Hand-over note after the visit to the toy components maker.

They mould and assemble small drives and housings for toy brands, with their own toolroom and benches. They now want a finished product under their own name: a ready-to-fly toy quadcopter with propeller guards and a small camera, for beginners aged 14 and up. Plan for 100,000 a year. The craft should leave the works at no more than 14 euros, without handset and charger.

What they need:
- It fits a carton tray 360 mm square and 90 mm high, fully assembled, and weighs no more than 130 g ready to fly.
- It uses the battery pack they already sell with a USB charger: 45 × 25 × 8 mm, swelling to 45.8 × 25.8 × 8.8 mm with age, 14 g, 3.7 V, 500 mAh, 10 A. It has a short lead and a keyed two-pole plug for 9 A. The owner changes it without tools.
- One charge gives 0.12 h of flight, about seven minutes, at a mean draw of 16 W.
- The payload is a 720p camera of 6 g that records to a microSD card. A cheaper version is sold without it, from the same parts.
- It flies indoors and in calm gardens, at 0 to 40 °C, often in damp air.
- Beginners drift into walls. At 0.8 m/s the propellers must stay clear. A bad landing may put five times the weight on one corner.
- A propeller caught in a curtain must not burn out a motor or overload the plug.
- Whatever breaks most (propellers, guards, whatever it lands on) is sold as a spare and changed with one small cross-head screwdriver.
- From below, the pilot must see which way the nose points, also at dusk.
- It answers their existing 2.4 GHz handset at 40 m or more.

They are open on how it is made and on who supplies what they don't make themselves.

---

**What seven minutes on a small pack demands**

1. *Energy.* The pack holds 0.5 Ah × 3.7 V = 1.85 Wh. At 16 W that is 0.116 h, short of 0.12 h, so hover must stay below 15.4 W. I reckon with 118 g, or 29.5 gf a rotor. On one corner, five times the 130 g limit is 6.4 N.

2. *Large, slow propellers.* Small propellers straight on the motor shafts need no gears. But ideal hover power goes with 1/diameter: 65 mm propellers need 2.2 times the power of 143 mm ones. I take 143 mm. Rotors 107.5 mm out on arms at 45° stand 152 mm apart, with 9 mm between discs. The tray allows more, but longer arms and guards add mass.

3. *Geared brushed motors.* Brushless motors last longer, but four of them with controllers don't suit 14 euros. A 7 × 20 mm coreless motor runs at 48,000 rpm unloaded, so one 8:1 spur stage is needed.
   - Need flat out: 6.4 mN·m a rotor, or 0.80 mN·m at the motor before losses.
   - Torque: 3.7 V / 5,027 rad/s = 0.74 mN·m/A, so 1.4 A gives 1.0 mN·m.
   - Speed: (3.7 − 1.4 × 0.66) / 3.7 × 48,000 / 8 = 4,500 rpm, where I expect 45 gf.
   - Hover: 4 × 1.4 A × 4.2/6.4 = 3.7 A, plus 0.3 A for electronics, is 14.8 W.

**Keeping a 0.4 mm module in mesh**

4. *One carrier holds both axes.* With bearings in the two body shells, the gear centres would depend on how the shells meet. Instead, one ABS carrier holds the motor and a tower with two sintered bronze bushes, 10.2 mm between their middles. The motor's seat and the tower's upper bore lie in one mould half, which holds the 16.2 mm centres; the lower bush's seat comes from the other half, so the halves must align well. Braces to the carrier's ears resist rocking, and the upper shell's deck grips the tower near its top.

5. *Acetal gears, 9 and 72 teeth.* The tip clearance is 0.2 mm. A nylon wheel growing 1% in damp air would take 0.15 mm of it. The wheel's hub carries the lift against the lower bush: 0.44 N × 0.15 × 1.85 mm = 0.12 mN·m, or 2% of the torque. End float is 0.3 mm.

6. *Propeller seat.* Two flats on the 2.46 mm steel shaft drive the PP propeller, so its screw carries no torque. Neighbouring rotors turn opposite ways, which takes two propeller moulds; each serves both colours. The black pair marks the front.

**A body that is also the wiring duct**

7. *Two X-shaped shells.* Tubes plugged into a hub would add joints and leave wires to thread. Two 0.9 mm ABS shells make closed arms, and the leads are laid in before closing. Thirty-two tabs align the seam; twelve screws from below close it.

8. *The pack slides in from the tail.* A loose lid gets lost and a screwed one needs a tool. A hinged door forms the bay's tail and the rear of its floor. Open, it bares the plugs and 11 mm of the cell for a thumb. The cell's room is 26.2 mm wide, 9 mm high and 45.9 mm long up to the door's stop rib, which leaves a swollen pack 0.4, 0.2 and 0.1 mm.

9. *Camera below.* Its case clips under the bay floor and plugs into the flight board, so the cheaper version simply omits it. Cell and camera lie forward: (14 × 7.3 + 6 × 15) / 118 moves the balance 1.6 mm, about 2% more lift for the front pair.

**Meeting walls and floors**

10. *Guards only where walls come.* Full rings of this radius need rotors 172 mm apart. That would fit the tray at 344 mm, but with 3.6 times the rim. I use PP arcs of about 100°, 86 mm in radius. Their spokes run low under the blades and rise steeply only beyond the tips. At a wall the blade tips keep 14.5 mm. Two claws and one screw hold each guard.

11. *Separate legs.* Legs moulded on the shell would make every broken one a new shell. Four PP legs plug into sockets, one screw each. They put the seam 43 mm above the floor. The camera clears the floor by 16.9 mm and the hanging door clears it by 1.5 mm. At the leg's spigot, 6.4 N with 0.3 friction in the worst direction gives about 22 MPa; PP yields near 30, its impact-modified grades nearer 25.

**Current, signals and lights**

12. *Blocked propellers.* A stopped motor would draw 3.7 / 0.66 = 5.6 A, and four would draw 22 A through a 9 A plug. All four return through one shunt. The controller holds each motor to 2 A and the total to 6.5 A, and stops all after 0.2 s at a motor's limit.

13. *Leads.* Each arm carries a motor pair and a light pair. Notches in the leg bulkheads keep the motor leads off the seam. The battery leads loop through a hatch in the bay's roof, so the plugs pull out freely. The camera has a three-core lead; the aerial is a wire above the board.

14. *Heading.* Green light strips in front and red behind shine through clear polystyrene lenses under the arms.

**Making 100,000 a year**
- Shells, bay floor, door, carriers and camera case: injection-moulded ABS. Draft is mostly 1°; faces where the mould's halves shut on each other lean 3°.
- Gears: moulded acetal. Propellers, guards and legs: moulded PP, which bends before it breaks; near 0 °C that takes an impact-modified grade. Lenses: moulded polystyrene.
- Rotor shaft: cold headed with its flats, knurled, tapped, ground for the bushes, nickel plated.
- Cell pad: die-cut foam. Boards: FR4, etched and reflowed.
- Bought: motors, bushes, pack, plugs, switch, camera module, card, warning label and screws.

**Assembly**
1. Press the bushes into the carriers, the wheels on the shafts and the pinions on the motors.
2. Pass each shaft up through its tower, push the motor down into mesh and grease the teeth.
3. Solder switch, sockets, motors and light strips to the flight board; fix the strips to their lenses.
4. Stick in the cell pad, lay the loom into the lower shell and screw down the board.
5. Close the upper shell with twelve screws.
6. Set the door in the bay floor and stick the warning label under it. Fit the floor, then the camera.
7. Fit legs, guards and propellers.
8. Slide in the cell, plug it in, shut the door and test.

Propellers, guards and legs each come off with one screw. A motor change means removing the propellers and twelve shell screws, then soldering.

**Check against the brief**
- Tray 360 × 360 × 90 mm: met, 324 × 324 × 78 mm.
- Mass 130 g: to be weighed. The hover speed is only matched to my reckoning, 4 × 45 × (3,650/4,500)² = 118 gf, and doesn't prove it. My aim of 104 g is missed.
- 0.12 h at 16 W: narrowly missed, since the pack's 1.85 Wh lasts 0.116 h. Steady hover at 14.8 W would give 0.125 h, to be tested. But at the 130 g limit the craft would draw (3.7 × 130/118 + 0.3) × 3.7 = 16.2 W and last 0.114 h. A question to the buyer: can the pack hold at least 520 mAh (16 × 0.12 / 3.7)? The model that follows has the 500 mAh pack.
- Pack: met without tools for a new one; a swollen one has only 0.1 mm to spare in length, less than mouldings vary. So the door's stop rib must move back a little, into the 2 mm before the plugs. The foam's press on a swollen pack is to be tested. Under a flat roof it would squeeze a 1.5 mm foam pad to 0.2 mm, where foam is nearly solid and presses hard on the cell. So the pad is 3 mm thick and sits in a recess 1.5 mm deep in the bay's roof: a swollen pack leaves it 9 − 8.8 + 1.5 = 1.7 mm, a squeeze of 43%. A new pack squeezes it by 0.5 mm, a sixth. I reckon that this holds the pack in the open bay with 1.5 N, ten times its weight; that too is to be tested.
- Camera 6 g, removable: mass to be weighed; two clips and one plug.
- Wall at 0.8 m/s: to be tested. At the 130 g limit the knock is ½ × 0.130 × 0.8² = 42 mJ; I estimate that a guard takes 46 mJ at its corner. That is close: if the test fails, the spokes must be thicker. A harder knock bends it into the blades.
- Landing on one corner: to be tested on leg and shell together; only the leg is worked out, at about 22 MPa. The socket's walls must follow before release.
- Blocked propeller: to be tested; it depends on firmware.
- Spares with one screwdriver: met.
- Nose seen from below: met by colour; brightness at dusk to be tested.
- 40 m radio reach: to be tested. A question to the buyer: which protocol does the handset speak? The radio must match it.
- 0 to 40 °C, damp: to be tested on the gear mesh, on the PP parts and the flight time in the cold, and on the motors' heat in their ABS sockets at 40 °C.
- 14 euros: not costed; parts, moulding and labour must be priced before moulds are ordered. Brushed motors, one carrier mould for all four drives and shared propeller moulds serve it.
- 100,000 a year: not shown; cavities and cycle times have to be worked out, with 400,000 carriers and guards each.

Weak spots: full lift is only 180/118 = 1.5 times the weight. The guard's rim lies nearly 5 mm below the blade tips, so it keeps off walls, not fingers from above. So a label under the battery door, which the owner sees at every change of pack, warns to keep fingers, hair and eyes away, and the manual repeats it. Before release a knock on a dummy finger at full speed must show that the PP blades don't cut. The thin shells will need high filling pressure, with little in reserve on a small press. Their filling must be calculated before the steel is cut; if it falls short, they need a larger press or a wall over 0.9 mm, which adds mass.

design.py (build123d, millimetres) builds the pieces and their assembly, and ends with product, the parts list, where each made piece names the folder of its shop programs. Its other words: bodies: what moves as one, the first standing still; joins: how the copies of a body hold; joints: a tree, each at 0 in the pose drawn; after: joints that move first; holds_by: the pair that keeps a setting, or hand, or load; stops: copies that meet at the end of a range; couples: gears, screws, belts and cables; cables: drawn only; order: each copy with the way it comes from, and how far; show: about six seconds of the product at work; limbs: a latch, tab or flap that bends as part of its piece; yearly: how many are made in a year; spec: the ratings, loads, sizes and flows of such a product; drives: what moves each axis; tools: tool points with their payload; balances: it walks, flies, swims or balances. Part 1 of 2:

FILE: design.py
"""Toy camera quadcopter with four geared rotors and propeller guards."""
import functools
import math

from build123d import *


# ---- Layout. Heights count from the seam of the shells; u runs out along an arm, v across it; the nose is +x.
SEAM = 43  # above the floor
ROTOR_U = 107.5
ARM_ANGLES = (135, 45, -45, -135)
BLADE_ANGLES = (62, -29.5, 33, -10)
SENSES = (1, -1, 1, -1)  # 1: anticlockwise from above
WALL = 0.9
DRAFT, SHUT_LEAN = 1, 3  # SHUT_LEAN: of faces beside which the mould's halves shut on each other
WALL_ROOT, RIB_ROOT = WALL / 2, 0.3  # radii of the lower shell's inside corners
GATE_ROOM = 0.6  # left free over the scar of a gate
LEAD_IN = 0.3
PLAY = 0.15  # a side, between mouldings
GRIP_RIB, RIB_GRIP = 1, 0.06  # width of the crush ribs by which a socket grips, and how far a bush crushes them

# ---- Shells. Half an arm from waist to tip: u, v, and how far the upper and the lower flank round in.
OUTLINE = [(22.6, 22.6, 10, 8), (26, 19.6, 10, 8), (30, 17.3, 9.8, 7.6), (36, 15.2, 9.4, 6.8), (43, 13.9, 8.8, 6), (50, 13, 8.2, 5.4), (58, 11.9, 7.6, 5),
           (66, 10.7, 6.8, 4.6), (73, 9.6, 6, 4.4), (79, 9, 5.6, 4.2), (84, 9.6, 5.4, 4), (89, 11.5, 5, 3.6), (95, 14.2, 4.6, 3.2), (101, 16.7, 4, 3),
           (107.5, 17.8, 3.6, 3), (114, 16.6, 3.6, 3), (119.5, 13.2, 3.6, 3), (124, 7.2, 3.6, 3), (126, 0, 3.6, 3)]
DECK = 8.2  # flat top of the pods
KEEL = 6.5  # depth of arms and pods
BELLY = 9
CROWN_LINE = ((0, 12, 0), (20, 11.3, -0.07), (42, 9, -0.11), (76, 6.3, 0), (98, DECK, 0))  # radius, height, slope
BELLY_LINE = ((0, BELLY, 0), (24, BELLY, 0), (43, KEEL, 0))
FLANK_LEAN, FLANK_END = 2.5, 12  # the flank leaves the seam and meets the crown at these angles
TAB_U, TAB_REACH, TAB_H = (36, 58, 101, 119.5), 2.5, 1.5  # ribs of the lower shell that stand over the seam and align the upper
NECK_SEAM_U, NECK_SEAM = 79, (0.6, 0.2)  # line where the pod meets the arm: its width and depth
FLOW_LEADER, FLOW_LEADER_X = (52, 24), -10  # here the upper shell is as thick as behind the neck's seam, and leads the melt from the tail to the middle
TAIL_GATE_W = 26  # of the upper shell's gate, under its rim at the tail
PANEL_R, PANEL_ARC, PANEL_BEAD = 19.5, 124, (1, 0.3)
GILL_U, GILL_V, GILL_PITCH, GILL_SLANT, GILL = 49.3, 11, 2.2, 25, (2.8, 1)
CAP_R, CAP_TOP, CAP_ROUND, CAP_DRAFT, CAP_FLARE, CAP_FOOT = 6.6, 23.7, 2.2, 4, 13.5, (9.2, 4.3)  # heights
VENT, VENT_R = (2.9, 1.7), 4.8
WIRE_NOTCH, WIRE_NOTCH_Z = 3.2, -2.8
COLLAR_Z = 5.8  # mouth of the collar in which the deck grips a bearing tower
POD_VENT_R, POD_VENT_W, POD_VENT_ARC = 9.5, 6, 24

# ---- Tapping screws, 1.4 x 7 between the shells and 1.4 x 6 elsewhere, and their bosses
SCREW_D, SCREW_L, HEAD_D, HEAD_H, SCREW_GRIP = 1.4, 6, 2.7, 1.16, 2  # SCREW_GRIP lies under the head, the rest bites
PILOT_D, PILOT_L, CLEAR_D, BOSS_D, WELL_D = 1.1, 4.6, 1.6, 3, 3
ROOT_SCREW_U, POD_SCREW_V, SHELL_SCREW_L = 38, 8.2, 7
CUP_D, CUP_H, PEG_D, PEG_L = BOSS_D + 0.2, 1.5, CLEAR_D + 2 * WALL, 1  # each boss of the upper shell plugs into a cup; a carrier plugs into the lower shell by two pegs

# ---- Coreless motor 7 x 20
CORELESS_MOTOR_D = 7  # can diameter
CORELESS_MOTOR_L = 20  # can length, without the front bearing's nose
CORELESS_MOTOR_SHAFT = 1.0  # shaft diameter
CORELESS_MOTOR_E = 5  # shaft length from the front face
CORELESS_MOTOR_NOSE = 2.5  # diameter of the front bearing's nose
CORELESS_MOTOR_WIRE = 0.8  # lead diameter over its sleeve
MOTOR_CAP_DEEP = 0.4

# ---- Drive: one spur stage, 8:1
MODULE, PINION_TEETH, GEAR_TEETH, SHIFT, BACKLASH, PRESSURE_ANGLE = 0.4, 9, 72, 0.45, 0.16, 20
PINION_ADDENDUM, DEDENDUM = 0.8, 1.5  # the mesh neither binds nor lets go with the centres 0.1 off
CENTRES = MODULE * (PINION_TEETH + GEAR_TEETH) / 2
MOTOR_U = ROTOR_U - CENTRES
PRESS = 0.05
PINION_L, PINION_Z = 3.4, -4.7
GEAR_W, GEAR_RIM_R, GEAR_HUB_D, GEAR_HOLE_D, GEAR_HOLE_R = 1.8, 12.8, 4.8, 7, 8.5
BUSH_BORE, BUSH_D, BUSH_L, BUSH_PROUD = 2.5, 5, 2, 0.1  # sintered bush 2.5 x 5 x 2
TOWER_D, TOWER_TOP, TOWER_BORE, BUSH_SEAT_D = 7, 10.9, 4.3, 5.1
SOCKET_H, SOCKET_SEAT, SOCKET_SLIT = 6.5, 3, 1.2
PLATE, MOTOR_SHELF_D, EAR_D, BRACE_H = 1.1, 5.2, CUP_D + 2 * WALL, 4.4
PEG_SEAT = -PLATE - PEG_L - 0.1
POD_SCREW_Z = PEG_SEAT - WALL
LEDGE_X, NOSE_X = 15.3, 17.1
END_FLOAT = 0.3
SHAFT_Z, SHAFT_L, SHAFT_D, KNURL_D, SHAFT_FLAT, FLAT_L, SHAFT_CHAMFER = -5, 36, 2.46, 2.6, 1.05, 5, 0.15
GEAR_HUB_L = -PLATE - BUSH_PROUD - END_FLOAT + 0.02 - SHAFT_Z
KNURL_L = 3.2
GEAR_Z = 1  # underside of the teeth above the hub's
THREAD_D, THREAD_PITCH, THREAD_L, TAP_DRILL_L = 1.4, 0.3, 3.6, 4.6
PROP_SCREW_L, PROP_HEAD_D, PROP_HEAD_H, PROP_FLANGE = 3, 2.6, 1.4, (3.6, 0.4)

# ---- Propeller. Its origin is the top of the hub.
PROP_TOP, PROP_R, LEADING_EDGE, TIP_ROUND = 35, 71.5, 6, 4.5  # height and pitch
TRAILING_EDGE = ((5, -LEADING_EDGE), (22.5, -15.6), (PROP_R, -4.8))
BLADE = ((0, 8.5, 0, 0.012, 1.8), (12, 14, 4.6, 0.019, 1.3), (23, 17.5, 6.4, 0.02, 1), (35, 15.5, 7, 0.019, 0.9), (47, 12.5, 6.7, 0.018, 0.85),
         (60, 9.5, 6, 0.017, 0.8), (73, 7.5, 5, 0.016, 0.8))  # radius, width behind the axis, place of the crest, camber, thickness
BLADE_EDGE = 0.7  # edges as thick as PP fills
HUB_D, HUB_FOOT_D, HUB_WELL_D, HUB_SEAT_L = 5.8, 5, 4, FLAT_L - 0.1
HUB_L = PROP_TOP - TOWER_TOP - BUSH_PROUD - 0.02
SHAFT_END = SHAFT_Z + SHAFT_L - PROP_TOP

GUARD_R, RIM_W, RIM_H, RIM_Z, GUARD_HALF_ANGLE = 86, 2.4, 1.8, 18, 50.5  # heights
SPOKE_W, GUARD_CORNER, GUARD_FILLET, GUARD_DRAFT = 1.7, 6, 4, 0.6
SPOKE_H, KNEE_R, RISE_ANGLE = 5.5, 14, 68  # the spokes stand on edge and run level, far under the blades, and rise only beyond their tips
RING_R, RING_W, LOBE_D, LOBE_H, SCREW_LOBE_D = 12.4, 2.2, 4.6, 3, 5.2
GUARD_ROOT, GUARD_SCREW_X = (2, 12.2), 14.8
CLAW, CLAW_REAR, CLAW_TOE, CLAW_T = (2.2, 2.4), 0.2, 1.3, 1.3  # two claws reach under the deck
CLAW_TOP = -WALL - 0.1

# ---- Leg and its socket under the arm's neck, beside the pod's screws and away from the gear
LEG_U, BULKHEAD = 82, 1
LEG_T, LEG_SPIGOT, LEG_SOCKET_H, LEG_ROOT, LEG_SPLAY, TOE_R, TOE_LEAN = 2.6, 4.4, 4.8, 6.4, 9, 1.8, 30
LEG_SPIGOT_L, LEG_SOCKET_T, LEG_SCREW_X, LEG_LUG = LEG_SOCKET_H - GATE_ROOM, 1.25, -5.4, (4.4, 3.8)

# ---- Lights under the arms
LIGHT_U, LENS, LENS_FLANGE, LENS_PROUD = 59, (24, 5), (30, 7), 0.8
STRIP, STRIP_T, STRIP_PEG_X, STRIP_PEG_D, FINGER_D = (30, 5), 0.8, 13, 1.2, 2
STRIP_HOLE_D, STRIP_PADS = 1.5, ((-10.4, 1.1), (-10.4, -1.1))
STRIP_TOP = -KEEL + 2 * WALL + STRIP_T

# ---- Battery bay, its floor and door
CELL = (45, 25, 8)  # lithium polymer pack 802543 with its protection board; the bay takes a swollen one of 45.8 x 25.8 x 8.8
BAY_W, BAY_FRONT, BAY_REAR, BAY_ROOF, BAY_FLOOR, BAY_WALL = 26.2, 30, -29, -5.4, -14.4, 1
BAY_VENT, BAY_VENT_X, BAY_VENT_PITCH = (16, 4.4), 4, (20, 5.8)
FLOOR_VENT, FLOOR_VENT_PITCH, FLOOR_W, FLOOR_RIB = (25, 4.6), 6.2, 30.2, 1.3
CELL_REAR = BAY_FRONT - 0.2 - CELL[0]
PAD, PAD_CORNER, PAD_X, PAD_WELL = (6, 12, 3), 1, 26.5, 1.5  # foam in a recess of the roof, PAD_WELL deep: it keeps the cell from rattling, and from sliding out of the open bay
LABEL, LABEL_X = (17, 20, 0.1), -13  # warning under the door, clear of the sill; LABEL_X from the hinge
DOOR_X, DOOR_T, PIVOT_D, PIVOT_L, DOOR_GAP = -3, 1.1, 2, 1.2, 0.2
HINGE_Z = BAY_FLOOR - DOOR_T
FLOOR_EDGE, SILL, SILL_T = DOOR_X + DOOR_T + 0.25, -2 * DOOR_T - PLAY, 1.2
CELL_STOP_X, CELL_STOP = CELL_REAR - 0.7, (1, 14, 2.8)
LINTEL_X, LINTEL_TOP, LINTEL_LEAD, WING_X = -28, -3.6, 1.6, -17.5
LATCH_W, LATCH_ROOT_T, LATCH_TIP_T, LATCH_SLIT, BARB, BARB_H = 14.4, 1.15, 0.9, 1.1, 0.9, 1.4  # LATCH_W at its root
LATCH_X, LATCH_Z = LINTEL_X + 0.1 - DOOR_X, LINTEL_TOP + PLAY - HINGE_Z  # root of the barb, from the hinge
LATCH_FOOT = LATCH_X + 0.15
PLUG, PLUG_AT, PLUG_PITCH = (6.4, 13, 3.8), (-22.1, 0), 2  # keyed BT2.0 pair for 9 A
HATCH_FRONT, HATCH_W = -17.9, 25  # the roof is open over the plugs, so that their leads loop up into the body
LEAD_SLOT_Y, LEAD_SLOT_W = 10.6, 3.8
FEED_POST, FEED_D, FEED_RIB = (BAY_VENT_X + 0.6, -14.2), 3.4, (3, 0.8)

# ---- Flight board
BOARD, BOARD_T, BOARD_Z, BOARD_CORNER = (35, 40), 0.8, -3, 2
POSTS = (29.4, 34.4)  # pitch along x and y
SWITCH_Y, PIN_HOLE_D = -17.3, 0.9
JACK_Y, JACK, JACK_PITCH, JACK_PLUG = 17.3, (7.9, 4.5, 6), 2, (6.8, 3.4, 6.85)  # JST PH, three poles
JACK_MATED, JACK_PIN_L, JACK_ROW = 8, 3.4, 1.7  # the pins stand JACK_ROW from the slotted wall
JACK_OFFSET = JACK[1] / 2 - JACK_ROW
MOTOR_PADS = ((15.6, 9.4), (15.6, 12.2))  # plus and minus, mirrored to each corner
LIGHT_PADS = ((10.2, 18.2), (7.8, 18.2))
CELL_PADS = ((-13, 4), (-13, 0.6))
AERIAL_PAD = (15.8, -0.4)
CELL_WIRE, THIN_WIRE, LEAD_BEND, PLUG_GRIP = 1.6, 0.6, 2.6, 0.03  # CELL_WIRE: AWG 22 in silicone

# ---- Slide switch
SLIDE_SWITCH_L = 8.5  # body length along the travel
SLIDE_SWITCH_W = 3.7  # body width
SLIDE_SWITCH_H = 3.5  # body height, along the lever
SLIDE_SWITCH_TURN = 0  # 0: lever up from the board, 90: lever level with the board
SLIDE_SWITCH_MID = 1.75  # height of the body's middle above the board
SLIDE_SWITCH_LEVER = 5  # how far the lever stands out
SLIDE_SWITCH_LEVER_X = 2  # lever size along the travel
SLIDE_SWITCH_LEVER_Y = 1.5  # lever size across
SLIDE_SWITCH_TRAVEL = 2  # travel from one position to the next
SLIDE_SWITCH_WAYS = 2  # positions
SLIDE_SWITCH_PINS = [[-2.5, 0], [0, 0], [2.5, 0]]  # pins' places on the board, x and y
SLIDE_SWITCH_PEGS = []  # x of the frame's solder legs, if it has them
SLIDE_SWITCH_PIN = 0.6  # pin width

# ---- Camera. Its origin is the middle of the case's seam
CAMERA, CAMERA_HALF, CAMERA_WALL, CAMERA_CORNER, CAMERA_ROUND, CAMERA_X = (30, 21), 5.4, 1.1, 2.6, 2.2, 15
CAMERA_Z = BAY_FLOOR - WALL - CAMERA_HALF
CAMERA_BOARD, CAMERA_BOARD_X, CAMERA_SCREW = (20, 18, 0.8), -3, (3, 6.6)
BARREL_D, BARREL_OUT, CAMERA_LEAD_X = 5.6, 2, -6
CARD, CARD_X, CARD_Z = (15, 11, 0.8), -8.5, 0.6  # microSD without its grip ridge
HOOK_X, HOOK_W, HOOK_BARB = 3, 6, 0.8  # HOOK_W at the barb
LEDGE_OUT, LEDGE_H, CHEEK = 1, 2.4, 1.1
FENCE_X, FENCE_T, FENCE_H = 10.5, 1.2, 4.6
HOOK_Y, HOOK_CATCH = CAMERA[1] / 2 + LEDGE_OUT + 0.1, -WALL - CAMERA_HALF - LEDGE_H - 0.02

ARMS = [Rot(0, 0, angle) for angle in ARM_ANGLES]
BELOW, ABOVE = (Align.CENTER, Align.CENTER, Align.MAX), (Align.CENTER, Align.CENTER, Align.MIN)


def tan(degrees):
    return math.tan(math.radians(degrees))


def post(d, tip, root, mode=Mode.ADD):
    """A drafted boss or core pin on the current locations: d across at the height tip, growing toward root."""
    radii = (d / 2, d / 2 + abs(root - tip) * tan(DRAFT))
    with Locations((0, 0, min(tip, root))):
        return Cone(*(radii if tip < root else radii[::-1]), abs(root - tip), align=ABOVE, mode=mode)


def pin(d, z0, z1, mode=Mode.SUBTRACT):
    """A straight hole or peg on the current locations."""
    with Locations((0, 0, min(z0, z1))):
        return Cylinder(d / 2, abs(z1 - z0), align=ABOVE, mode=mode)


def lead_in(d, mouth, way):
    """The chamfer at the mouth of a bore that runs up (way 1) or down (-1) from it."""
    with Locations((0, 0, mouth + way * LEAD_IN / 2)):
        return Cone(*(d / 2 + LEAD_IN * 0.7, d / 2)[::way], LEAD_IN, mode=Mode.SUBTRACT)


def slab(length, width, z0, z1, mode=Mode.ADD):
    """A straight block on the current locations."""
    with Locations((0, 0, min(z0, z1))):
        return Box(length, width, abs(z1 - z0), align=ABOVE, mode=mode)


def drafted(length, width, tip, root):
    """A drafted block: length by width at the height tip, growing toward root."""
    grow = 2 * abs(root - tip) * tan(DRAFT)
    return Solid.make_loft([Wire.make_rect(length, width, Plane.XY.offset(tip)), Wire.make_rect(length + grow, width + grow, Plane.XY.offset(root))], ruled=True)


def shut_wedge(plane, width, z, way, span):
    """A wedge across a plane, between the two heights of span: width wide at the height z, it opens upward (way 1) or downward (-1) by SHUT_LEAN a side."""
    with BuildPart() as wedge:
        with BuildSketch(plane):
            right = [(width / 2 + way * (level - z) * tan(SHUT_LEAN), level) for level in sorted(span)]
            Polygon(*right, *[(-across, level) for across, level in right[::-1]], align=None)
        extrude(amount=2 * BAY_FRONT, both=True)
    return wedge.part


def ribbed_bore(d, wide, tip, root, ribs, turn=0):
    """The room of a drafted bore, wide across at the height tip, whose straight ribs leave d."""
    with BuildPart() as bore:
        post(wide, tip, root)
        with PolarLocations(0, ribs // 2, turn, 180):
            slab(2 * wide, min(GRIP_RIB, d / 4), tip, root, Mode.SUBTRACT)
        pin(d, tip, root, Mode.ADD)
    return bore.part


def on_arms(*points):
    """The places of points (u, v) on all four arms."""
    return [arm * Pos(*point) for arm in ARMS for point in points]


# ---- The skin of the shells

def height(line, radius):
    """Height of the crown or belly line at a radius."""
    for (r0, z0, s0), (r1, z1, s1) in zip(line, line[1:]):
        if radius < r1:
            t, run = (radius - r0) / (r1 - r0), r1 - r0
            return z0 + (z1 - z0) * t * t * (3 - 2 * t) + run * t * (1 - t) * (s0 * (1 - t) - s1 * t)
    return line[-1][1]


@functools.cache
def stations():
    """One arm's outline from waist to waist: place, inward normal, flank widths and run along it."""
    rows = OUTLINE + [(u, -v, upper, lower) for u, v, upper, lower in OUTLINE[-2::-1]]
    points = [Vector(u, v) for u, v, _, _ in rows]
    run = [sum((b - a).length for a, b in zip(points[:k], points[1:])) for k in range(len(points))]
    ends = [Vector(1, -1).normalized(), Vector(-1, -1).normalized()]
    edge = Edge.make_spline(points, ends, parameters=run, scale=False)
    normals = [edge.tangent_at(point).cross(Vector(0, 0, 1)) for point in points]
    return list(zip(points, normals, [row[2:] for row in rows])), run, ends


def contour(place):
    """A closed curve round all four arms; place(point, normal, widths) moves each station."""
    rows, run, ends = stations()
    edge = Edge.make_spline([place(*row) for row in rows], ends, parameters=run, scale=False)
    return Wire([edge.moved(arm) for arm in ARMS])


def tab_places():
    """The tabs' places on the seam's outline, each with x pointing inward."""
    return [arm * Pos(point) * Rot(0, 0, math.degrees(math.atan2(normal.Y, normal.X))) for arm in ARMS for point, normal, _ in stations()[0] if point.X in TAB_U]


def flank(t, width, high, wall):
    """Inset and height of the rounded flank, from the seam (t = 0) to the crown (1) and straight on past it."""
    knee = Vector(high * tan(FLANK_LEAN), high - width * tan(FLANK_END))
    end, s = Vector(width, high), min(t, 1)
    way = (knee * (1 - s) + (end - knee) * s).normalized()
    spot = knee * (2 * s * (1 - s)) + end * (s * s) + way * (t - s) * (width + 4)
    return spot.X + wall * way.Y, (spot.Y - wall * way.X) * (t > 0)


@functools.cache
def skin(upper, wall=0.0):
    """The upper or lower half of the body as one solid, or with wall the room inside it."""
    line = CROWN_LINE if upper else BELLY_LINE

    def level(t, top=None):
        def place(point, normal, widths):
            width = widths[not upper]
            inset, z = flank(t, width, height(line, (point + normal * width).length), wall)
            return point + normal * inset + Vector(0, 0, z if top is None else top)
        return contour(place)

    levels = [level(t) for t in (0, 0.2, 0.4, 0.6, 0.8, 1, 1.2)]
    lid = level(1.2, CAP_TOP)
    sides = Shell.make_loft(levels).faces() + Shell.make_loft([levels[-1], lid], ruled=True).faces()
    flanks = Solid(Shell([*sides, Face(levels[0]), Face(lid)])).fix()
    reach, top = OUTLINE[-1][0] + 10, -wall
    with BuildPart() as dome:
        with BuildSketch(Plane.XZ):
            with BuildLine():
                for (r0, z0, s0), (r1, z1, s1) in zip(line, line[1:]):
                    third = (r1 - r0) / 3
                    if z0 == z1:
                        Line((r0, z0 + top), (r1, z1 + top))
                    else:
                        Bezier((r0, z0 + top), (r0 + third, z0 + top + s0 * third), (r1 - third, z1 + top - s1 * third), (r1, z1 + top))
                Polyline((line[-1][0], line[-1][1] + top), (reach, line[-1][1] + top), (reach, -1), (0, -1), (0, line[0][1] + top))
            make_face()
        revolve(axis=Axis.Z)
        add(flanks, mode=Mode.INTERSECT)
    return dome.solid() if upper else dome.solid().mirror(Plane.XY)


@functools.cache
def motor_cap(wall=0.0):
    """The hood over a motor, or with wall the room inside it."""
    top, (foot_r, foot_z) = CAP_TOP - wall, CAP_FOOT
    corner, flare = [(CAP_R - wall + (CAP_TOP - z) * tan(CAP_DRAFT), z) for z in (top, CAP_FLARE)]
    with BuildPart() as cap:
        with BuildSketch(Plane.XZ) as section:
            with BuildLine():
                Polyline((foot_r - 1.6 * wall, foot_z), (0, foot_z), (0, top), corner, flare)
                TangentArc(flare, (foot_r - 1.6 * wall, foot_z), tangent=(tan(CAP_DRAFT), -1))
            make_face()
            fillet(section.vertices().group_by(Axis.Y)[-1].sort_by(Axis.X)[-1], CAP_ROUND - wall)
        revolve(axis=Axis.Z)
    return cap.part


def cap_vents():
    """Three slots in the shoulder of each motor's hood."""
    with BuildPart() as vents:
        with BuildSketch(Plane.XY.offset(CORELESS_MOTOR_L + 1)):
            with Locations(*on_arms((MOTOR_U, 0))):
                with PolarLocations(VENT_R, 3, 90, 270):
                    SlotOverall(*VENT)
        extrude(amount=CAP_TOP)
    return vents.part


def patches(places, length, width, depth):
    """Rectangles at these places, of all that lies outside this depth under the upper skin."""
    with BuildPart() as patch:
        with Locations(*places):
            slab(length, width, 0, CAP_TOP)
        add(skin(True, depth), mode=Mode.SUBTRACT)
    return patch.part


def make_upper_shell():
    tower_hole, necks, thick = TOWER_D + 4 * PLAY, on_arms((NECK_SEAM_U, 0)), WALL + NECK_SEAM[1]
    with BuildPart() as room:
        add(skin(True, WALL))
        add(patches(necks, 4 * WALL, 2 * CAP_TOP, thick), mode=Mode.SUBTRACT)  # the wall keeps its thickness behind the neck's seam
        add(patches([Pos(FLOW_LEADER_X, 0)], *FLOW_LEADER, thick), mode=Mode.SUBTRACT)
        with Locations(*on_arms((MOTOR_U, 0))):
            add(motor_cap(WALL))
        with Locations(*on_arms((MOTOR_U + CAP_R - 1.6, 0))):  # rib that keeps the motor down
            slab(CAP_R, WALL, CORELESS_MOTOR_L + 0.2, CAP_TOP, Mode.SUBTRACT)
        with Locations(*on_arms((ROOT_SCREW_U, 0), (MOTOR_U, POD_SCREW_V), (MOTOR_U, -POD_SCREW_V), (ROTOR_U + GUARD_SCREW_X, 0))):  # screw bosses
            post(BOSS_D, 0, CROWN_LINE[0][1], Mode.SUBTRACT)
        with Locations(*on_arms((ROTOR_U, 0))):  # collars of the bearing towers
            post(tower_hole + 2 * WALL, COLLAR_Z, DECK, Mode.SUBTRACT)
    with BuildPart() as tower_seat:  # four ribs follow the tower's taper and grip it, behind a lead-in
        pin(tower_hole, 0, TOWER_TOP, Mode.ADD)
        with PolarLocations(0, 2, 45, 180):
            slab(2 * tower_hole, GRIP_RIB, 0, TOWER_TOP, Mode.SUBTRACT)
        post(TOWER_D - PRESS, TOWER_TOP, 0)
        with Locations((0, 0, COLLAR_Z)):
            Cone(tower_hole / 2 + LEAD_IN, TOWER_D / 2 - PLAY, 1, align=ABOVE)
    with BuildPart() as beads:
        with BuildSketch(Plane.XZ):
            with Locations((PANEL_R, height(CROWN_LINE, PANEL_R) + PANEL_BEAD[1] - PANEL_BEAD[0] * 0.55)):
                Circle(PANEL_BEAD[0] * 0.55)
        revolve(axis=Axis.Z, revolution_arc=PANEL_ARC)
    with BuildPart() as shell:
        add(skin(True))
        with Locations(*on_arms((MOTOR_U, 0))):
            add(motor_cap())
        add(room.part, mode=Mode.SUBTRACT)
        add(patches(necks, NECK_SEAM[0], 2 * CAP_TOP, NECK_SEAM[1]), mode=Mode.SUBTRACT)
        with PolarLocations(0, 2, -PANEL_ARC / 2):  # edges of the round panel
            add(beads.part)
        with BuildSketch():  # gills
            with Locations(*[arm * Pos(GILL_U + k * GILL_PITCH, side * (GILL_V - k * 0.3)) * Rot(0, 0, side * (90 + GILL_SLANT)) for arm in ARMS for side in (1, -1) for k in (-1, 0, 1)]):
                SlotOverall(*GILL)
        extrude(amount=CAP_TOP, mode=Mode.SUBTRACT)
        add(cap_vents(), mode=Mode.SUBTRACT)
        with Locations(*on_arms((ROTOR_U, 0))):
            add(tower_seat.part, mode=Mode.SUBTRACT)
        with BuildSketch(Plane.XY.offset(DECK + 1)):  # holes for the guards' claws
            with Locations(*on_arms(*[(ROTOR_U + CLAW_REAR - PLAY, side * GUARD_ROOT[1]) for side in (1, -1)])):
                Rectangle(CLAW[0] + CLAW_TOE + 2 * PLAY, CLAW[1] + 2 * PLAY, align=(Align.MIN, Align.CENTER))
        extrude(amount=-3, mode=Mode.SUBTRACT)
        for head, places in ((-SCREW_GRIP, on_arms((ROOT_SCREW_U, 0))), (POD_SCREW_Z, on_arms((MOTOR_U, POD_SCREW_V), (MOTOR_U, -POD_SCREW_V)))):
            with Locations(*places):
                pin(PILOT_D, -1, head + SHELL_SCREW_L + 0.6)
                lead_in(PILOT_D, 0, 1)
        with Locations(*on_arms((ROTOR_U + GUARD_SCREW_X, 0))):
            pin(PILOT_D, DECK - PILOT_L, DECK + 1)
        for u in (LIGHT_U - STRIP_PEG_X, LIGHT_U + STRIP_PEG_X):  # fingers that hold the lenses down by their pegs
            with Locations(*on_arms((u, 0))):
                post(FINGER_D, 0, height(CROWN_LINE, u) - WALL / 2)
    return shell.part


def bay_block(front, rear, width, tip, root):
    return drafted(front - rear, width, tip, root).moved(Pos((front + rear) / 2, 0))


def bay_room():
    """The room of the cell, open downward and to the rear."""
    room = bay_block(BAY_FRONT, BAY_REAR - 15, BAY_W, BAY_ROOF, BAY_FLOOR - 5)
    return room.fillet(WALL_ROOT, room.edges().sort_by(Axis.Z)[4:])


def bay_cove():
    """The round in which a side wall of the bay meets the belly; its edges lie just under both faces."""
    def belly(x, y):
        return Vector(x, y, min(hit.Z for hit, _ in skin(False).find_intersection_points(Axis((x, y, 0), (0, 0, 1)))))

    wall, sunk, sections = BAY_W / 2 + BAY_WALL + (-BELLY - BAY_FLOOR) * tan(DRAFT), 0.03, []
    for x in range(BAY_REAR, BAY_FRONT + BAY_WALL + 1, 2):
        corner, inward = belly(x, wall), Vector(0, -1, 1)
        ends = corner - Vector(0, sunk, WALL_ROOT), belly(x, wall + WALL_ROOT) + Vector(0, 0, sunk)
        arc = Edge.make_three_point_arc(ends[0], corner + (ends[0] + ends[1] - corner * 2) * 0.3, ends[1])
        sections.append(Wire([arc, *Wire.make_polygon([ends[1], corner + inward * RIB_ROOT, ends[0]], close=False).edges()]))
    return Solid.make_loft(sections)


def make_lower_shell():
    pod_screws, root_screws, legs = on_arms((MOTOR_U, POD_SCREW_V), (MOTOR_U, -POD_SCREW_V)), on_arms((ROOT_SCREW_U, 0)), on_arms((LEG_U, 0))
    with BuildPart() as bulkhead:  # notched, so that it keeps the motor leads off the seam
        add(drafted(BULKHEAD, 2 * CAP_TOP, -WALL, BAY_FLOOR))
        slab(2 * BULKHEAD, WIRE_NOTCH, WIRE_NOTCH_Z, 0, Mode.SUBTRACT)
    with BuildPart() as hump:  # the bay, as it stands in the room
        add(bay_block(BAY_FRONT + 15, BAY_REAR - 15, BAY_W + 2 * BAY_WALL, BAY_ROOF + WALL, BAY_FLOOR))
        fillet(hump.edges().group_by(Axis.Z)[-1].filter_by(Axis.X), WALL_ROOT + WALL)
    with BuildPart() as feed_rib:
        add(drafted(FEED_RIB[0], BAY_W + 2 * (BAY_WALL + FEED_RIB[1]), BAY_ROOF + WALL + FEED_RIB[1], BAY_FLOOR))
        fillet(feed_rib.edges().group_by(Axis.Z)[-1].filter_by(Axis.X), WALL_ROOT + WALL + FEED_RIB[1])
    with BuildPart() as room:
        add(skin(False, WALL))
        add(hump.part, mode=Mode.SUBTRACT)
        fillet(room.edges(Select.NEW), WALL_ROOT)
        with Locations((BAY_VENT_X, 0)):  # this rib leads the melt over the bay to the far side
            add(feed_rib.part, mode=Mode.SUBTRACT)
        fillet(room.edges(Select.NEW), RIB_ROOT)
        with Locations((LINTEL_X - 5, 0)):  # lintel on which the door's barb catches
            slab(10, LATCH_W + LATCH_SLIT, BAY_ROOF, LINTEL_TOP, Mode.SUBTRACT)
        # hood over the recess of the cell pad
        add(bay_block(BAY_FRONT + 5, PAD_X - PAD[0] / 2 - PLAY - WALL, PAD[1] + 2 * (PLAY + WALL), BAY_ROOF + PAD_WELL + WALL, BAY_ROOF), mode=Mode.SUBTRACT)
        with GridLocations(*POSTS, 2, 2):  # posts of the flight board
            post(BOSS_D, BOARD_Z, BAY_FLOOR, Mode.SUBTRACT)
        fillet(room.edges(Select.NEW), RIB_ROOT)
        with Locations(*pod_screws):
            post(PEG_D + 2 * WALL, -PLATE, BAY_FLOOR, Mode.SUBTRACT)
        with Locations(*on_arms((MOTOR_U, POD_SCREW_V + 4.5), (MOTOR_U, -POD_SCREW_V - 4.5))):  # ties to the wall
            add(drafted(2.4, 6, -PLATE - 0.4, BAY_FLOOR), mode=Mode.SUBTRACT)
        with Locations(*on_arms((ROTOR_U + LEDGE_X + 3, 0))):  # ledge for the carrier's nose
            add(drafted(6, 1.2, -PLATE, BAY_FLOOR), mode=Mode.SUBTRACT)
        fillet(room.edges(Select.NEW), RIB_ROOT)
        with Locations(*legs):  # two bulkheads over each leg's socket carry a landing into the arm's walls
            with GridLocations(LEG_SPIGOT + LEG_SOCKET_T, 0, 2, 1):
                add(bulkhead.part, mode=Mode.SUBTRACT)
        fillet(room.edges(Select.NEW), WALL_ROOT)
        with Locations(*tab_places()):  # ribs under the tabs
            add(drafted(2 * TAB_REACH, WALL, 0, -BELLY), mode=Mode.SUBTRACT)
        fillet(room.edges(Select.NEW).filter_by(lambda edge: edge.center().Z < -PLAY), RIB_ROOT)
    with BuildPart() as tab:
        with BuildSketch(Plane.XZ):
            Polygon((TAB_REACH, 0), (TAB_REACH, TAB_H), (TAB_REACH - 0.7, TAB_H), (WALL + PLAY, TAB_H / 2), (WALL + PLAY, 0), align=None)
        extrude(amount=WALL / 2, both=True)
    with BuildPart() as leg_socket:  # in one with the boss of the leg's screw
        with BuildSketch(Plane.XY.offset(-KEEL - LEG_SOCKET_H)) as plan:
            Rectangle(LEG_SPIGOT + 2 * LEG_SOCKET_T, LEG_T + 2 * LEG_SOCKET_T)
            with Locations((LEG_SCREW_X / 2, 0)):
                SlotCenterToCenter(-LEG_SCREW_X, BOSS_D)
            fillet(plan.vertices().filter_by(lambda corner: corner.X > LEG_SCREW_X + PLAY), WALL_ROOT)
        extrude(amount=LEG_SOCKET_H + WALL / 2, taper=-DRAFT)
    with BuildPart() as leg_seat:
        add(drafted(LEG_SPIGOT + 2 * PLAY, LEG_T + 2 * PLAY, -KEEL, BAY_FLOOR))
        with PolarLocations(0, 2, 0, 180):
            slab(2 * LEG_SPIGOT, GRIP_RIB, -KEEL, BAY_FLOOR, Mode.SUBTRACT)
        slab(LEG_SPIGOT, LEG_T, -KEEL, BAY_FLOOR)
    with BuildPart() as shell:
        add(skin(False))
        add(bay_block(BAY_FRONT + BAY_WALL, BAY_REAR, BAY_W + 2 * BAY_WALL, BAY_FLOOR, BAY_ROOF / 2))
        cove = bay_cove()
        add([cove, cove.mirror(Plane.XZ)])
        with GridLocations(*POSTS, 2, 2):  # bosses of the bay floor
            post(BOSS_D, BAY_FLOOR, -KEEL)
        fillet(shell.edges(Select.NEW), RIB_ROOT)
        with Locations(FEED_POST):  # the melt enters through this post
            post(FEED_D, BAY_FLOOR, -KEEL)
        with Locations(*legs):
            add(leg_socket.part)
        fillet(shell.edges(Select.NEW), WALL_ROOT)
        add(room.part, mode=Mode.SUBTRACT)
        with Locations(*tab_places()):
            add(tab.part)
        with Locations(*root_screws):  # posts with a cup for the upper shell's boss
            post(CUP_D + 2 * WALL, CUP_H, -KEEL)
            fillet(shell.edges(Select.NEW), WALL_ROOT)
            pin(CUP_D, 0, CUP_H)
            lead_in(CUP_D, CUP_H, -1)
        with Locations(*pod_screws):  # seats of the carriers' pegs
            pin(PEG_D - PRESS, PEG_SEAT, 0)
            lead_in(PEG_D - PRESS, -PLATE, -1)
        add(bay_room(), mode=Mode.SUBTRACT)
        # recess of the cell pad
        add(bay_block(BAY_FRONT - PLAY, PAD_X - PAD[0] / 2 - PLAY, PAD[1] + 2 * PLAY, BAY_ROOF + PAD_WELL, BAY_ROOF - 1), mode=Mode.SUBTRACT)
        with Locations(*[Pos(BAY_REAR, side * (BAY_W / 2 - 1)) * Rot(0, 0, 45) for side in (1, -1)]):  # lead-in of the bay's mouth
            add(drafted(2, 2, BAY_ROOF, BAY_FLOOR - 1), mode=Mode.SUBTRACT)
        with Locations(*legs):
            add(leg_seat.part, mode=Mode.SUBTRACT)
            with Locations((LEG_SCREW_X, 0)):
                pin(PILOT_D, BAY_FLOOR, PILOT_L - KEEL - LEG_SOCKET_H)
        for head, places in ((-SCREW_GRIP, root_screws), (POD_SCREW_Z, pod_screws)):
            with Locations(*places):
                post(WELL_D, head, BAY_FLOOR, Mode.SUBTRACT)
                pin(CLEAR_D, head, 1)
        with GridLocations(*POSTS, 2, 2):
            pin(PILOT_D, BAY_FLOOR - 1, 0)
        with BuildSketch(Plane.XY.offset(-KEEL + 2 * WALL)):  # windows for the lenses, and vents under the gears
            with Locations(*on_arms((LIGHT_U, 0))):
                SlotOverall(*LENS)
            with Locations(*[arm * Pos(ROTOR_U, 0) * Rot(0, 0, angle) for arm in ARMS for angle in (45, 135, 225, 315)]):
                SlotArc(Edge.make_circle(POD_VENT_R, start_angle=-POD_VENT_ARC / 2, end_angle=POD_VENT_ARC / 2), POD_VENT_W)
        extrude(amount=-3 * WALL, mode=Mode.SUBTRACT)
        with BuildSketch(Plane.XY.offset(BAY_ROOF - 1)):  # vents between cell and board, and the hatch of the leads
            with Locations((BAY_VENT_X, 0)):
                with GridLocations(*BAY_VENT_PITCH, 2, 4):
                    SlotOverall(*BAY_VENT)
            with Locations(((LINTEL_X + HATCH_FRONT) / 2, 0)):
                RectangleRounded(HATCH_FRONT - LINTEL_X, HATCH_W, 1)
        extrude(amount=WALL + 1.5, mode=Mode.SUBTRACT)
        with BuildSketch(Plane.XZ):  # lead-in for the barb
            Polygon((LINTEL_X - LINTEL_LEAD, BAY_ROOF), (LINTEL_X, BAY_ROOF), (LINTEL_X, LINTEL_TOP - LEAD_IN), align=None)
        extrude(amount=(LATCH_W + LATCH_SLIT) / 2, both=True, mode=Mode.SUBTRACT)
        with Locations((0, SWITCH_Y)):
            slab(SLIDE_SWITCH_LEVER_X + SLIDE_SWITCH_TRAVEL + 1, SLIDE_SWITCH_LEVER_Y + 1, -KEEL, BAY_FLOOR, Mode.SUBTRACT)
        with Locations((0, JACK_Y + JACK_OFFSET)):
            slab(JACK[0] + 4 * PLAY, JACK[1] + 4 * PLAY, -KEEL, BAY_FLOOR, Mode.SUBTRACT)
        with Locations((LINTEL_X - 4, LEAD_SLOT_Y)):  # the socket's lead lies in this slot while the cell slides under it
            slab(12, LEAD_SLOT_W, BAY_ROOF - 1, LINTEL_TOP, Mode.SUBTRACT)
        with Locations((BAY_REAR - 5, 0)):  # a notch in the rim takes the scar of the upper shell's gate
            slab(10, TAIL_GATE_W + 4 * PLAY, -GATE_ROOM, 0, Mode.SUBTRACT)
    return shell.part


def hook_window():
    """The way from a camera clip's barb up through the bay floor; it opens upward, as the clip's sides do."""
    barb, rise = HOOK_Y - HOOK_BARB - 0.1, -WALL / 2 - HOOK_CATCH
    with BuildPart() as window:
        with BuildSketch(Plane.YZ):
            Polygon((barb, HOOK_CATCH), (HOOK_Y, HOOK_CATCH), (HOOK_Y + 0.1, -WALL / 2), (HOOK_Y + 0.1 + 0.1 * WALL / rise, WALL / 2), (barb - (rise + WALL) * tan(SHUT_LEAN), WALL / 2), align=None)
        extrude(amount=HOOK_W, both=True)
        add(shut_wedge(Plane.XZ, HOOK_W, HOOK_CATCH, 1, (2 * HOOK_CATCH, WALL)), mode=Mode.INTERSECT)
    return window.part


def make_bay_floor():  # it ends at the door's hinge, and two rails run on to the rear screws
    front, rear, ear, deep = BAY_FRONT + BAY_WALL, -POSTS[0] / 2, BOSS_D + 1.2, SILL - SILL_T
    window = hook_window()
    with BuildPart() as hook:
        with BuildSketch(Plane.YZ):
            Polygon((HOOK_Y + 0.1, -WALL / 2), (HOOK_Y, HOOK_CATCH), (HOOK_Y - HOOK_BARB - 0.1, HOOK_CATCH), (HOOK_Y - HOOK_BARB - 0.1, HOOK_CATCH - 0.5), (HOOK_Y + 0.3, HOOK_CATCH - 2.2),
                    (HOOK_Y + WALL, HOOK_CATCH - 2.2), (HOOK_Y + WALL + 0.2, -WALL / 2), align=None)
        extrude(amount=HOOK_W, both=True)
        add(shut_wedge(Plane.XZ, HOOK_W, HOOK_CATCH, 1, (2 * HOOK_CATCH, WALL)), mode=Mode.INTERSECT)
    with BuildPart() as fence:
        inner, outer = CAMERA[1] / 2 + 0.1, (FLOOR_W - FLOOR_RIB) / 2
        with BuildSketch(Plane.YZ):
            Polygon((inner - 0.07, -WALL), (inner, 0.6 - WALL - FENCE_H), (inner + 0.4, -WALL - FENCE_H), (inner + 1.6, -WALL - FENCE_H), (outer, deep), (outer, -WALL), align=None)
        extrude(amount=FENCE_T, both=True)
        add(drafted(FENCE_T, 2 * FLOOR_W, -WALL - FENCE_H, 0), mode=Mode.INTERSECT)
    with BuildPart() as floor:
        with BuildSketch():
            with Locations(((front + rear) / 2, 0)):
                RectangleRounded(front - rear, FLOOR_W, 0.4)
            with GridLocations(POSTS[0], 0, 2, 1):
                SlotCenterToCenter(POSTS[1], ear, rotation=90)
            with GridLocations(*POSTS, 2, 2):
                Circle(CLEAR_D / 2, mode=Mode.SUBTRACT)
            with Locations((CAMERA_X, 0)):  # slots that save weight
                with GridLocations(0, FLOOR_VENT_PITCH, 1, 3):
                    SlotOverall(*FLOOR_VENT, mode=Mode.SUBTRACT)
        extrude(amount=-WALL)
        with Locations(((front + rear) / 2, 0)):  # ribs carry a hand's push on the open door to all four screws
            with GridLocations(0, FLOOR_W - FLOOR_RIB, 1, 2):
                slab(front - rear - 1, FLOOR_RIB, 0, deep)
        with Locations((DOOR_X, 0)):  # bearings of the pivots, and between them the sill that is the door's stop
            slab(2 * (FLOOR_EDGE + WALL - DOOR_X), BAY_W + 2 * (PIVOT_L + PLAY + WALL), 0, deep)
            with Locations((-BAY_W / 2, 0)):
                slab(BAY_W, BAY_W, 0, deep, Mode.SUBTRACT)
            slab(2 * (FLOOR_EDGE - DOOR_X), BAY_W, 0, SILL, Mode.SUBTRACT)
            slab(PIVOT_D + 2 * PLAY, BAY_W + 2 * (PIVOT_L + PLAY), 0, -DOOR_T - PIVOT_D / 2 - PLAY, Mode.SUBTRACT)
        with Locations(FEED_POST):  # a dimple covers the scar of the lower shell's sprue
            pin(FEED_D + 1 + 2 * WALL, 0, -WALL - GATE_ROOM, Mode.ADD)
            pin(FEED_D + 1, 0, -GATE_ROOM)
        with BuildSketch(Plane.XZ):  # lead-in for the cell
            Polygon((FLOOR_EDGE, 0), (FLOOR_EDGE, -LEAD_IN), (FLOOR_EDGE + 2 * LEAD_IN, 0), align=None)
        extrude(amount=BAY_W / 2, both=True, mode=Mode.SUBTRACT)
        with Locations((CAMERA_X + HOOK_X, 0)):  # clips of the camera, with a window over each barb
            with PolarLocations(0, 2):
                add(hook.part)
                add(window, mode=Mode.SUBTRACT)
        with Locations((CAMERA_X - FENCE_X, 0), (CAMERA_X + FENCE_X, 0)):  # stiff fences take a side push off the clips
            with PolarLocations(0, 2):
                add(fence.part)
    return floor.part


def latch_wedge():
    """The latch tapers between the sides of this wedge."""
    return shut_wedge(Plane.YZ, LATCH_W, 0, -1, (-DOOR_T, LATCH_Z + 2 * BARB_H))


def make_battery_door():  # it forms the bay's tail and the rear of its floor: swung down, it bares the plugs and the cell's end to a thumb. Its origin is the hinge
    width, rear, tail_top = BAY_W - 2 * DOOR_GAP, BAY_REAR - DOOR_X, BAY_ROOF - DOOR_GAP - HINGE_Z
    with BuildPart() as latch:  # a tapered tongue, pressed forward to open; a knock from inside only sets its barb deeper
        with BuildSketch(Plane.XZ):
            Polygon((LATCH_FOOT, 0), (LATCH_FOOT + LATCH_ROOT_T + 0.6, 0), (LATCH_FOOT + LATCH_ROOT_T + 0.6, DOOR_T), (LATCH_FOOT + LATCH_ROOT_T, DOOR_T + 0.6),
                    (LATCH_X + LATCH_TIP_T, LATCH_Z + BARB_H), (LATCH_X + LEAD_IN, LATCH_Z + BARB_H), (LATCH_X - BARB - 0.1, LATCH_Z + LEAD_IN),
                    (LATCH_X - BARB - 0.1, LATCH_Z), (LATCH_X, LATCH_Z), align=None)
        extrude(amount=LATCH_W, both=True)
        add(latch_wedge(), mode=Mode.INTERSECT)
    with BuildPart() as notch:  # in the plate, behind the latch
        with Locations((rear, 0)):
            slab(2 * (LATCH_FOOT + LATCH_ROOT_T / 2 - rear), 2 * LATCH_W, 0, DOOR_T, Mode.ADD)
        add(latch_wedge(), mode=Mode.INTERSECT)
    with BuildPart() as door:
        with BuildSketch():
            Rectangle(-rear, width, align=(Align.MAX, Align.CENTER))
            with Locations((rear, 0)):  # wings that shut against the bay's walls
                Rectangle(WING_X - BAY_REAR, BAY_W + 2 * BAY_WALL, align=(Align.MIN, Align.CENTER))
        extrude(amount=DOOR_T)
        add(notch.part, mode=Mode.SUBTRACT)
        Cylinder(DOOR_T, width, rotation=(90, 0, 0))
        Cylinder(PIVOT_D / 2, BAY_W + 2 * PIVOT_L, rotation=(90, 0, 0))  # pivots
        with Locations((LATCH_FOOT + WALL / 2, 0)):  # the tail on either side of the latch
            cheek = (width - LATCH_W) / 2 - LATCH_SLIT - LEAD_IN
            with GridLocations(0, width - cheek - 2 * DOOR_GAP, 1, 2):
                add(drafted(WALL, cheek, tail_top, DOOR_T))
        add(latch.part)
        with Locations((CELL_STOP_X - DOOR_X - CELL_STOP[0] / 2, 0)):  # this rib stops the cell short of the plugs, and leads its knocks into the pivots
            slab(*CELL_STOP[:2], DOOR_T, DOOR_T + CELL_STOP[2])
    return door.part


def make_warning_label():  # its origin is the door's underside
    with BuildPart() as label:
        with BuildSketch():
            RectangleRounded(*LABEL[:2], PAD_CORNER)
        extrude(amount=-LABEL[2])
    return label.part


def make_cell_pad():
    with BuildPart() as pad:
        with BuildSketch():
            RectangleRounded(*PAD[:2], PAD_CORNER)
        extrude(amount=PAD[2])
    return pad.part


# ---- Drives

def make_carrier():  # its origin is the rotor axis at the seam
    socket_d = CORELESS_MOTOR_D + 2 * (PLATE + PLAY)
    motor_bore = ribbed_bore(CORELESS_MOTOR_D - PRESS, CORELESS_MOTOR_D + 2 * PLAY, SOCKET_SEAT, SOCKET_H, 4, 45)
    bush_seats = [ribbed_bore(BUSH_D - RIB_GRIP, BUSH_SEAT_D, mouth + way * (BUSH_L - BUSH_PROUD), mouth, 6) for mouth, way in ((-PLATE, 1), (TOWER_TOP, -1))]
    ear = Vector(-CENTRES, POD_SCREW_V)
    braces = [Pos(ear.X / 2, side * ear.Y / 2) * Rot(0, 0, side * math.degrees(math.atan2(ear.Y, ear.X))) for side in (1, -1)]
    with BuildPart() as carrier:
        with BuildSketch():
            Circle(TOWER_D / 2 + 0.6)
            with Locations(*braces):
                Rectangle(ear.length, 2 * WALL)
            with Locations((-CENTRES, 0)):
                Circle(socket_d / 2 + 0.3)
                SlotCenterToCenter(2 * POD_SCREW_V, EAR_D, rotation=90)
            with Locations(((NOSE_X - CENTRES) / 2, 0)):
                SlotOverall(NOSE_X + CENTRES, BOSS_D)
        extrude(amount=-PLATE)
        post(TOWER_D, TOWER_TOP, 0)
        chamfer(carrier.edges().group_by(Axis.Z)[-1], LEAD_IN)
        with Locations(*braces):  # a brace to each ear keeps the tower from rocking across the arm
            add(drafted(ear.length - EAR_D + WALL, WALL, BRACE_H, 0))
        with Locations((-CENTRES, 0)):
            post(socket_d, SOCKET_H, 0)
            slab(EAR_D / 2, 2 * POD_SCREW_V, 0, CUP_H)
            with GridLocations(0, 2 * POD_SCREW_V, 1, 2):  # on each ear a cup for the upper shell's boss, and under it a peg that locates the drive in the lower shell
                pin(EAR_D, 0, CUP_H, Mode.ADD)
                pin(CUP_D, 0, CUP_H)
                lead_in(CUP_D, CUP_H, -1)
                pin(PEG_D, -PLATE - PEG_L, -PLATE, Mode.ADD)
        chamfer(carrier.edges().group_by(Axis.Z)[0], 0.2)
        with Locations((-CENTRES / 2, 0)):  # web that keeps the gears' centres
            add(drafted(CENTRES - CORELESS_MOTOR_D + 1, PLATE, SOCKET_H * 0.6, 0))
        with BuildSketch(Plane.XZ):  # gusset of the nose
            Polygon((0, 0), (GUARD_SCREW_X - BOSS_D, 0), (GUARD_SCREW_X - BOSS_D, 0.6), (0, 2.4), align=None)
        extrude(amount=PLATE / 2, both=True)
        post(TOWER_BORE, TOWER_TOP, -PLATE, Mode.SUBTRACT)
        add(bush_seats, mode=Mode.SUBTRACT)
        lead_in(BUSH_D - RIB_GRIP, TOWER_TOP, -1)
        lead_in(BUSH_D - RIB_GRIP, -PLATE, 1)
        with Locations((-CENTRES, 0)):
            pin(CORELESS_MOTOR_D - PRESS, 0, SOCKET_SEAT)  # a straight seat, and above it four ribs that grip the can
            add(motor_bore, mode=Mode.SUBTRACT)
            with Locations((0, 0, SOCKET_H)):
                Cone(CORELESS_MOTOR_D / 2 - PRESS, CORELESS_MOTOR_D / 2 + LEAD_IN, 2 * LEAD_IN, align=BELOW, mode=Mode.SUBTRACT)
            pin(MOTOR_SHELF_D, -PLATE, 0)
            with Locations((0, POD_SCREW_V), (0, -POD_SCREW_V)):
                pin(CLEAR_D, -PLATE - PEG_L, 0)
            add(drafted(SOCKET_SLIT, 2 * socket_d, 2, SOCKET_H + 1), mode=Mode.SUBTRACT)  # slits let the socket grip
    return carrier.part


def gear_outline(teeth, shift, addendum):
    """Involute teeth, one of them on +x; each flank is an arc through three of its points."""
    pitch_r, angle = MODULE * teeth / 2, math.radians(PRESSURE_ANGLE)
    base_r, root_r, tip_r = pitch_r * math.cos(angle), pitch_r + MODULE * (shift - DEDENDUM), pitch_r + MODULE * (shift + addendum)
    thick = MODULE * (math.pi / 2 + 2 * shift * math.tan(angle)) - BACKLASH / 2

    def spot(radius, side, tooth):
        roll = math.acos(min(base_r / radius, 1))
        turn = 2 * math.pi * tooth / teeth + side * (thick / (2 * pitch_r) + math.tan(angle) - angle - math.tan(roll) + roll)
        return radius * math.cos(turn), radius * math.sin(turn)

    start, edges = max(base_r, root_r), []
    for k in range(teeth):
        for side in (-1, 1):
            edges.append(Edge.make_three_point_arc(*[spot(r, side, k) for r in (start, (2 * start + tip_r) / 3, tip_r)]))
            if root_r < start:
                edges.append(Edge.make_line(spot(root_r, side, k), spot(start, side, k)))
        edges += [Edge.make_line(spot(tip_r, -1, k), spot(tip_r, 1, k)), Edge.make_line(spot(root_r, 1, k), spot(root_r, -1, k + 1))]
    return Face(Wire(edges))


def make_pinion():
    outline = gear_outline(PINION_TEETH, SHIFT, PINION_ADDENDUM)
    with BuildPart() as pinion:
        extrude(outline, PINION_L, dir=(0, 0, 1))
        pin(CORELESS_MOTOR_SHAFT - PRESS, 0, PINION_L)  # the trade's bore for a plain 1 mm shaft; after creep it holds about 7 mN m, and the motor gives 0.9
        lead_in(CORELESS_MOTOR_SHAFT - PRESS, PINION_L, -1)
    return pinion.part

def make_main_gear():
    outline, recess = gear_outline(GEAR_TEETH, -SHIFT, 1).moved(Pos(0, 0, GEAR_Z)), (GEAR_W - WALL) / 2
    with BuildPart() as gear:
        extrude(outline, GEAR_W, dir=(0, 0, 1))
        pin(2 * GEAR_RIM_R, GEAR_Z, GEAR_Z + recess)
        pin(2 * GEAR_RIM_R, GEAR_Z + GEAR_W, GEAR_Z + GEAR_W - recess)
        pin(GEAR_HUB_D, 0, GEAR_HUB_L, Mode.ADD)
        with PolarLocations(GEAR_HOLE_R, 6):
            pin(GEAR_HOLE_D, 0, GEAR_HUB_L)
        pin(KNURL_D - 0.08, 0, GEAR_HUB_L)
        chamfer(gear.faces().sort_by(Axis.Z)[-1].inner_wires()[0].edges(), 0.3)
    return gear.part


def make_rotor_shaft():
    with BuildPart() as shaft:
        pin(KNURL_D, 0, KNURL_L, Mode.ADD)  # knurled seat of the gear
        pin(SHAFT_D, 0, SHAFT_L, Mode.ADD)
        ends = shaft.edges().filter_by(GeomType.CIRCLE).group_by(Axis.Z)
        chamfer(ends[0] + ends[-1], SHAFT_CHAMFER)
        with PolarLocations(SHAFT_FLAT + 1, 2):  # two flats drive the propeller, so that its screw carries no torque
            slab(2, SHAFT_D, SHAFT_L - FLAT_L, SHAFT_L, Mode.SUBTRACT)
        pin(THREAD_D, SHAFT_L - THREAD_L, SHAFT_L)
        pin(THREAD_D - THREAD_PITCH, SHAFT_L - TAP_DRILL_L, SHAFT_L)
    return shaft.part


def make_bush():
    with BuildPart() as bush:
        pin(BUSH_D, 0, BUSH_L, Mode.ADD)
        pin(BUSH_BORE, 0, BUSH_L)
        chamfer(bush.edges().filter_by(GeomType.CIRCLE), 0.15)
    return bush.part


def make_coreless_motor_can():
    with BuildPart() as can:
        with Locations((0, 0, -CORELESS_MOTOR_L / 2)):
            Cylinder(CORELESS_MOTOR_D / 2, CORELESS_MOTOR_L)
        fillet(can.edges().group_by(Axis.Z)[-1], 0.4)  # drawn can: rounded at the front, rolled over the plastic cap at the rear
        with Locations((0, 0, 0.2)):
            Cylinder(CORELESS_MOTOR_NOSE / 2, 0.6)
        with Locations((0, 0, -CORELESS_MOTOR_L)):
            Cylinder(CORELESS_MOTOR_D / 2 - 0.5, 0.8, mode=Mode.SUBTRACT)  # the rear cap lies 0.4 inside the rim
        with PolarLocations(CORELESS_MOTOR_D * 0.3, 3, 90):
            Hole(0.35, 0.6)  # vent dimples
        with Locations((0, 0, 0.5)):
            Hole(CORELESS_MOTOR_SHAFT / 2 + 0.03, CORELESS_MOTOR_L - 1.5)
    return can.part


def make_coreless_motor_shaft():
    with BuildPart() as shaft:
        with Locations((0, 0, CORELESS_MOTOR_E)):
            Cylinder(CORELESS_MOTOR_SHAFT / 2, CORELESS_MOTOR_E + CORELESS_MOTOR_L - 3, align=(Align.CENTER, Align.CENTER, Align.MAX))
        chamfer(shaft.edges().group_by(Axis.Z)[-1], 0.1)
    return shaft.part


def blade_rows():
    """Sections from tip to tip: x, the two sides, crest, camber and thickness."""
    nose = LEADING_EDGE + 1.5
    beyond = [(BLADE[-1][0] + run, *BLADE[-1][1:]) for run in (12, 24)]
    one = [(x, -back, nose if x else back, crest, camber, thick) for x, back, crest, camber, thick in (*BLADE, *beyond)]
    return [(-x, -y1, -y0, -crest, camber, thick) for x, y0, y1, crest, camber, thick in one[:0:-1]] + one


def camber_line(x, y0, y1, crest, camber, drops=(0, 0)):
    """A blade's curve across the chord, lowered by drops at its ends and its middle."""
    z0, zm, z1 = (-camber * (y - crest) ** 2 for y in (y0, (y0 + y1) / 2, y1))
    ends, middle = drops
    return Edge.make_bezier((x, y0, z0 - ends), (x, (y0 + y1) / 2, 2 * (zm - middle) - (z0 + z1) / 2 + ends), (x, y1, z1 - ends))


def closed(top, bottom):
    return Wire([top, Edge.make_line(top @ 1, bottom @ 1), bottom, Edge.make_line(bottom @ 0, top @ 0)])


@functools.cache
def make_propeller_ccw():
    sheet = Solid.make_loft([closed(camber_line(*row[:5]), camber_line(*row[:5], (BLADE_EDGE, row[5]))) for row in blade_rows()])
    guide = ribbed_bore(SHAFT_D + 0.1, SHAFT_D + 0.2, SHAFT_END - HUB_SEAT_L, -HUB_L, 4)
    with BuildPart() as propeller:
        with BuildSketch() as planform:
            corners = [*TRAILING_EDGE, (PROP_R, LEADING_EDGE)]
            Polygon(*corners, *[(-x, -y) for x, y in corners], align=None)
            fillet([corner for corner in planform.vertices() if abs(corner.X) == PROP_R], TIP_ROUND)
            fillet([corner for corner in planform.vertices() if abs(corner.X) < PROP_R / 2], TIP_ROUND + 1)
        extrude(amount=HUB_L, both=True)
        add(sheet, mode=Mode.INTERSECT)
        with BuildSketch(Plane.XZ):  # hub
            Polygon((0, -0.9), (HUB_D / 2 + 0.6, -0.9), (HUB_D / 2 + 0.5, -2.6), (HUB_D / 2, -4), (HUB_FOOT_D / 2, -HUB_L), (0, -HUB_L), align=None)
        revolve(axis=Axis.Z)
        post(HUB_WELL_D, SHAFT_END, 1, Mode.SUBTRACT)  # the shaft ends level with the well's floor: the screw tightens on steel, and its flange only keeps the hub on
        add(guide, mode=Mode.SUBTRACT)  # four ribs keep the hub true on the shaft
        with BuildSketch(Plane.XY.offset(SHAFT_END)):  # seat on the shaft's flats
            Circle(SHAFT_D / 2 + 0.05)
            Rectangle(2 * SHAFT_FLAT + 0.06, HUB_D, mode=Mode.INTERSECT)
        extrude(amount=-HUB_SEAT_L, mode=Mode.SUBTRACT)
        with Locations((0, 0, -HUB_L)):
            Cone(HUB_FOOT_D / 2 - 0.7, SHAFT_D / 2, 2 * LEAD_IN, align=ABOVE, mode=Mode.SUBTRACT)
    return propeller.part


def make_propeller_cw():
    other = make_propeller_ccw()
    with BuildPart() as propeller:
        mirror(other, about=Plane.XZ)
    return propeller.part


def under_guard(share):
    """All that lies under the guard's rise from ring to rim, turned about the rotor axis, at a share of its depth."""
    low, high, knee = SPOKE_H * share, RIM_Z + RIM_H * share, GUARD_R - RIM_W - RIM_Z / tan(RISE_ANGLE)
    with BuildPart() as sweep:
        with BuildSketch(Plane.XZ) as section:
            Polygon((0, -GUARD_R), (2 * GUARD_R, -GUARD_R), (2 * GUARD_R, high), (knee + (high - low) / tan(RISE_ANGLE), high), (knee, low), (0, low), align=None)
            fillet(section.vertices().sort_by_distance((knee, low))[0], KNEE_R)
        revolve(axis=Axis.Z)
    return sweep.part.moved(Rot(0, 0, 180))
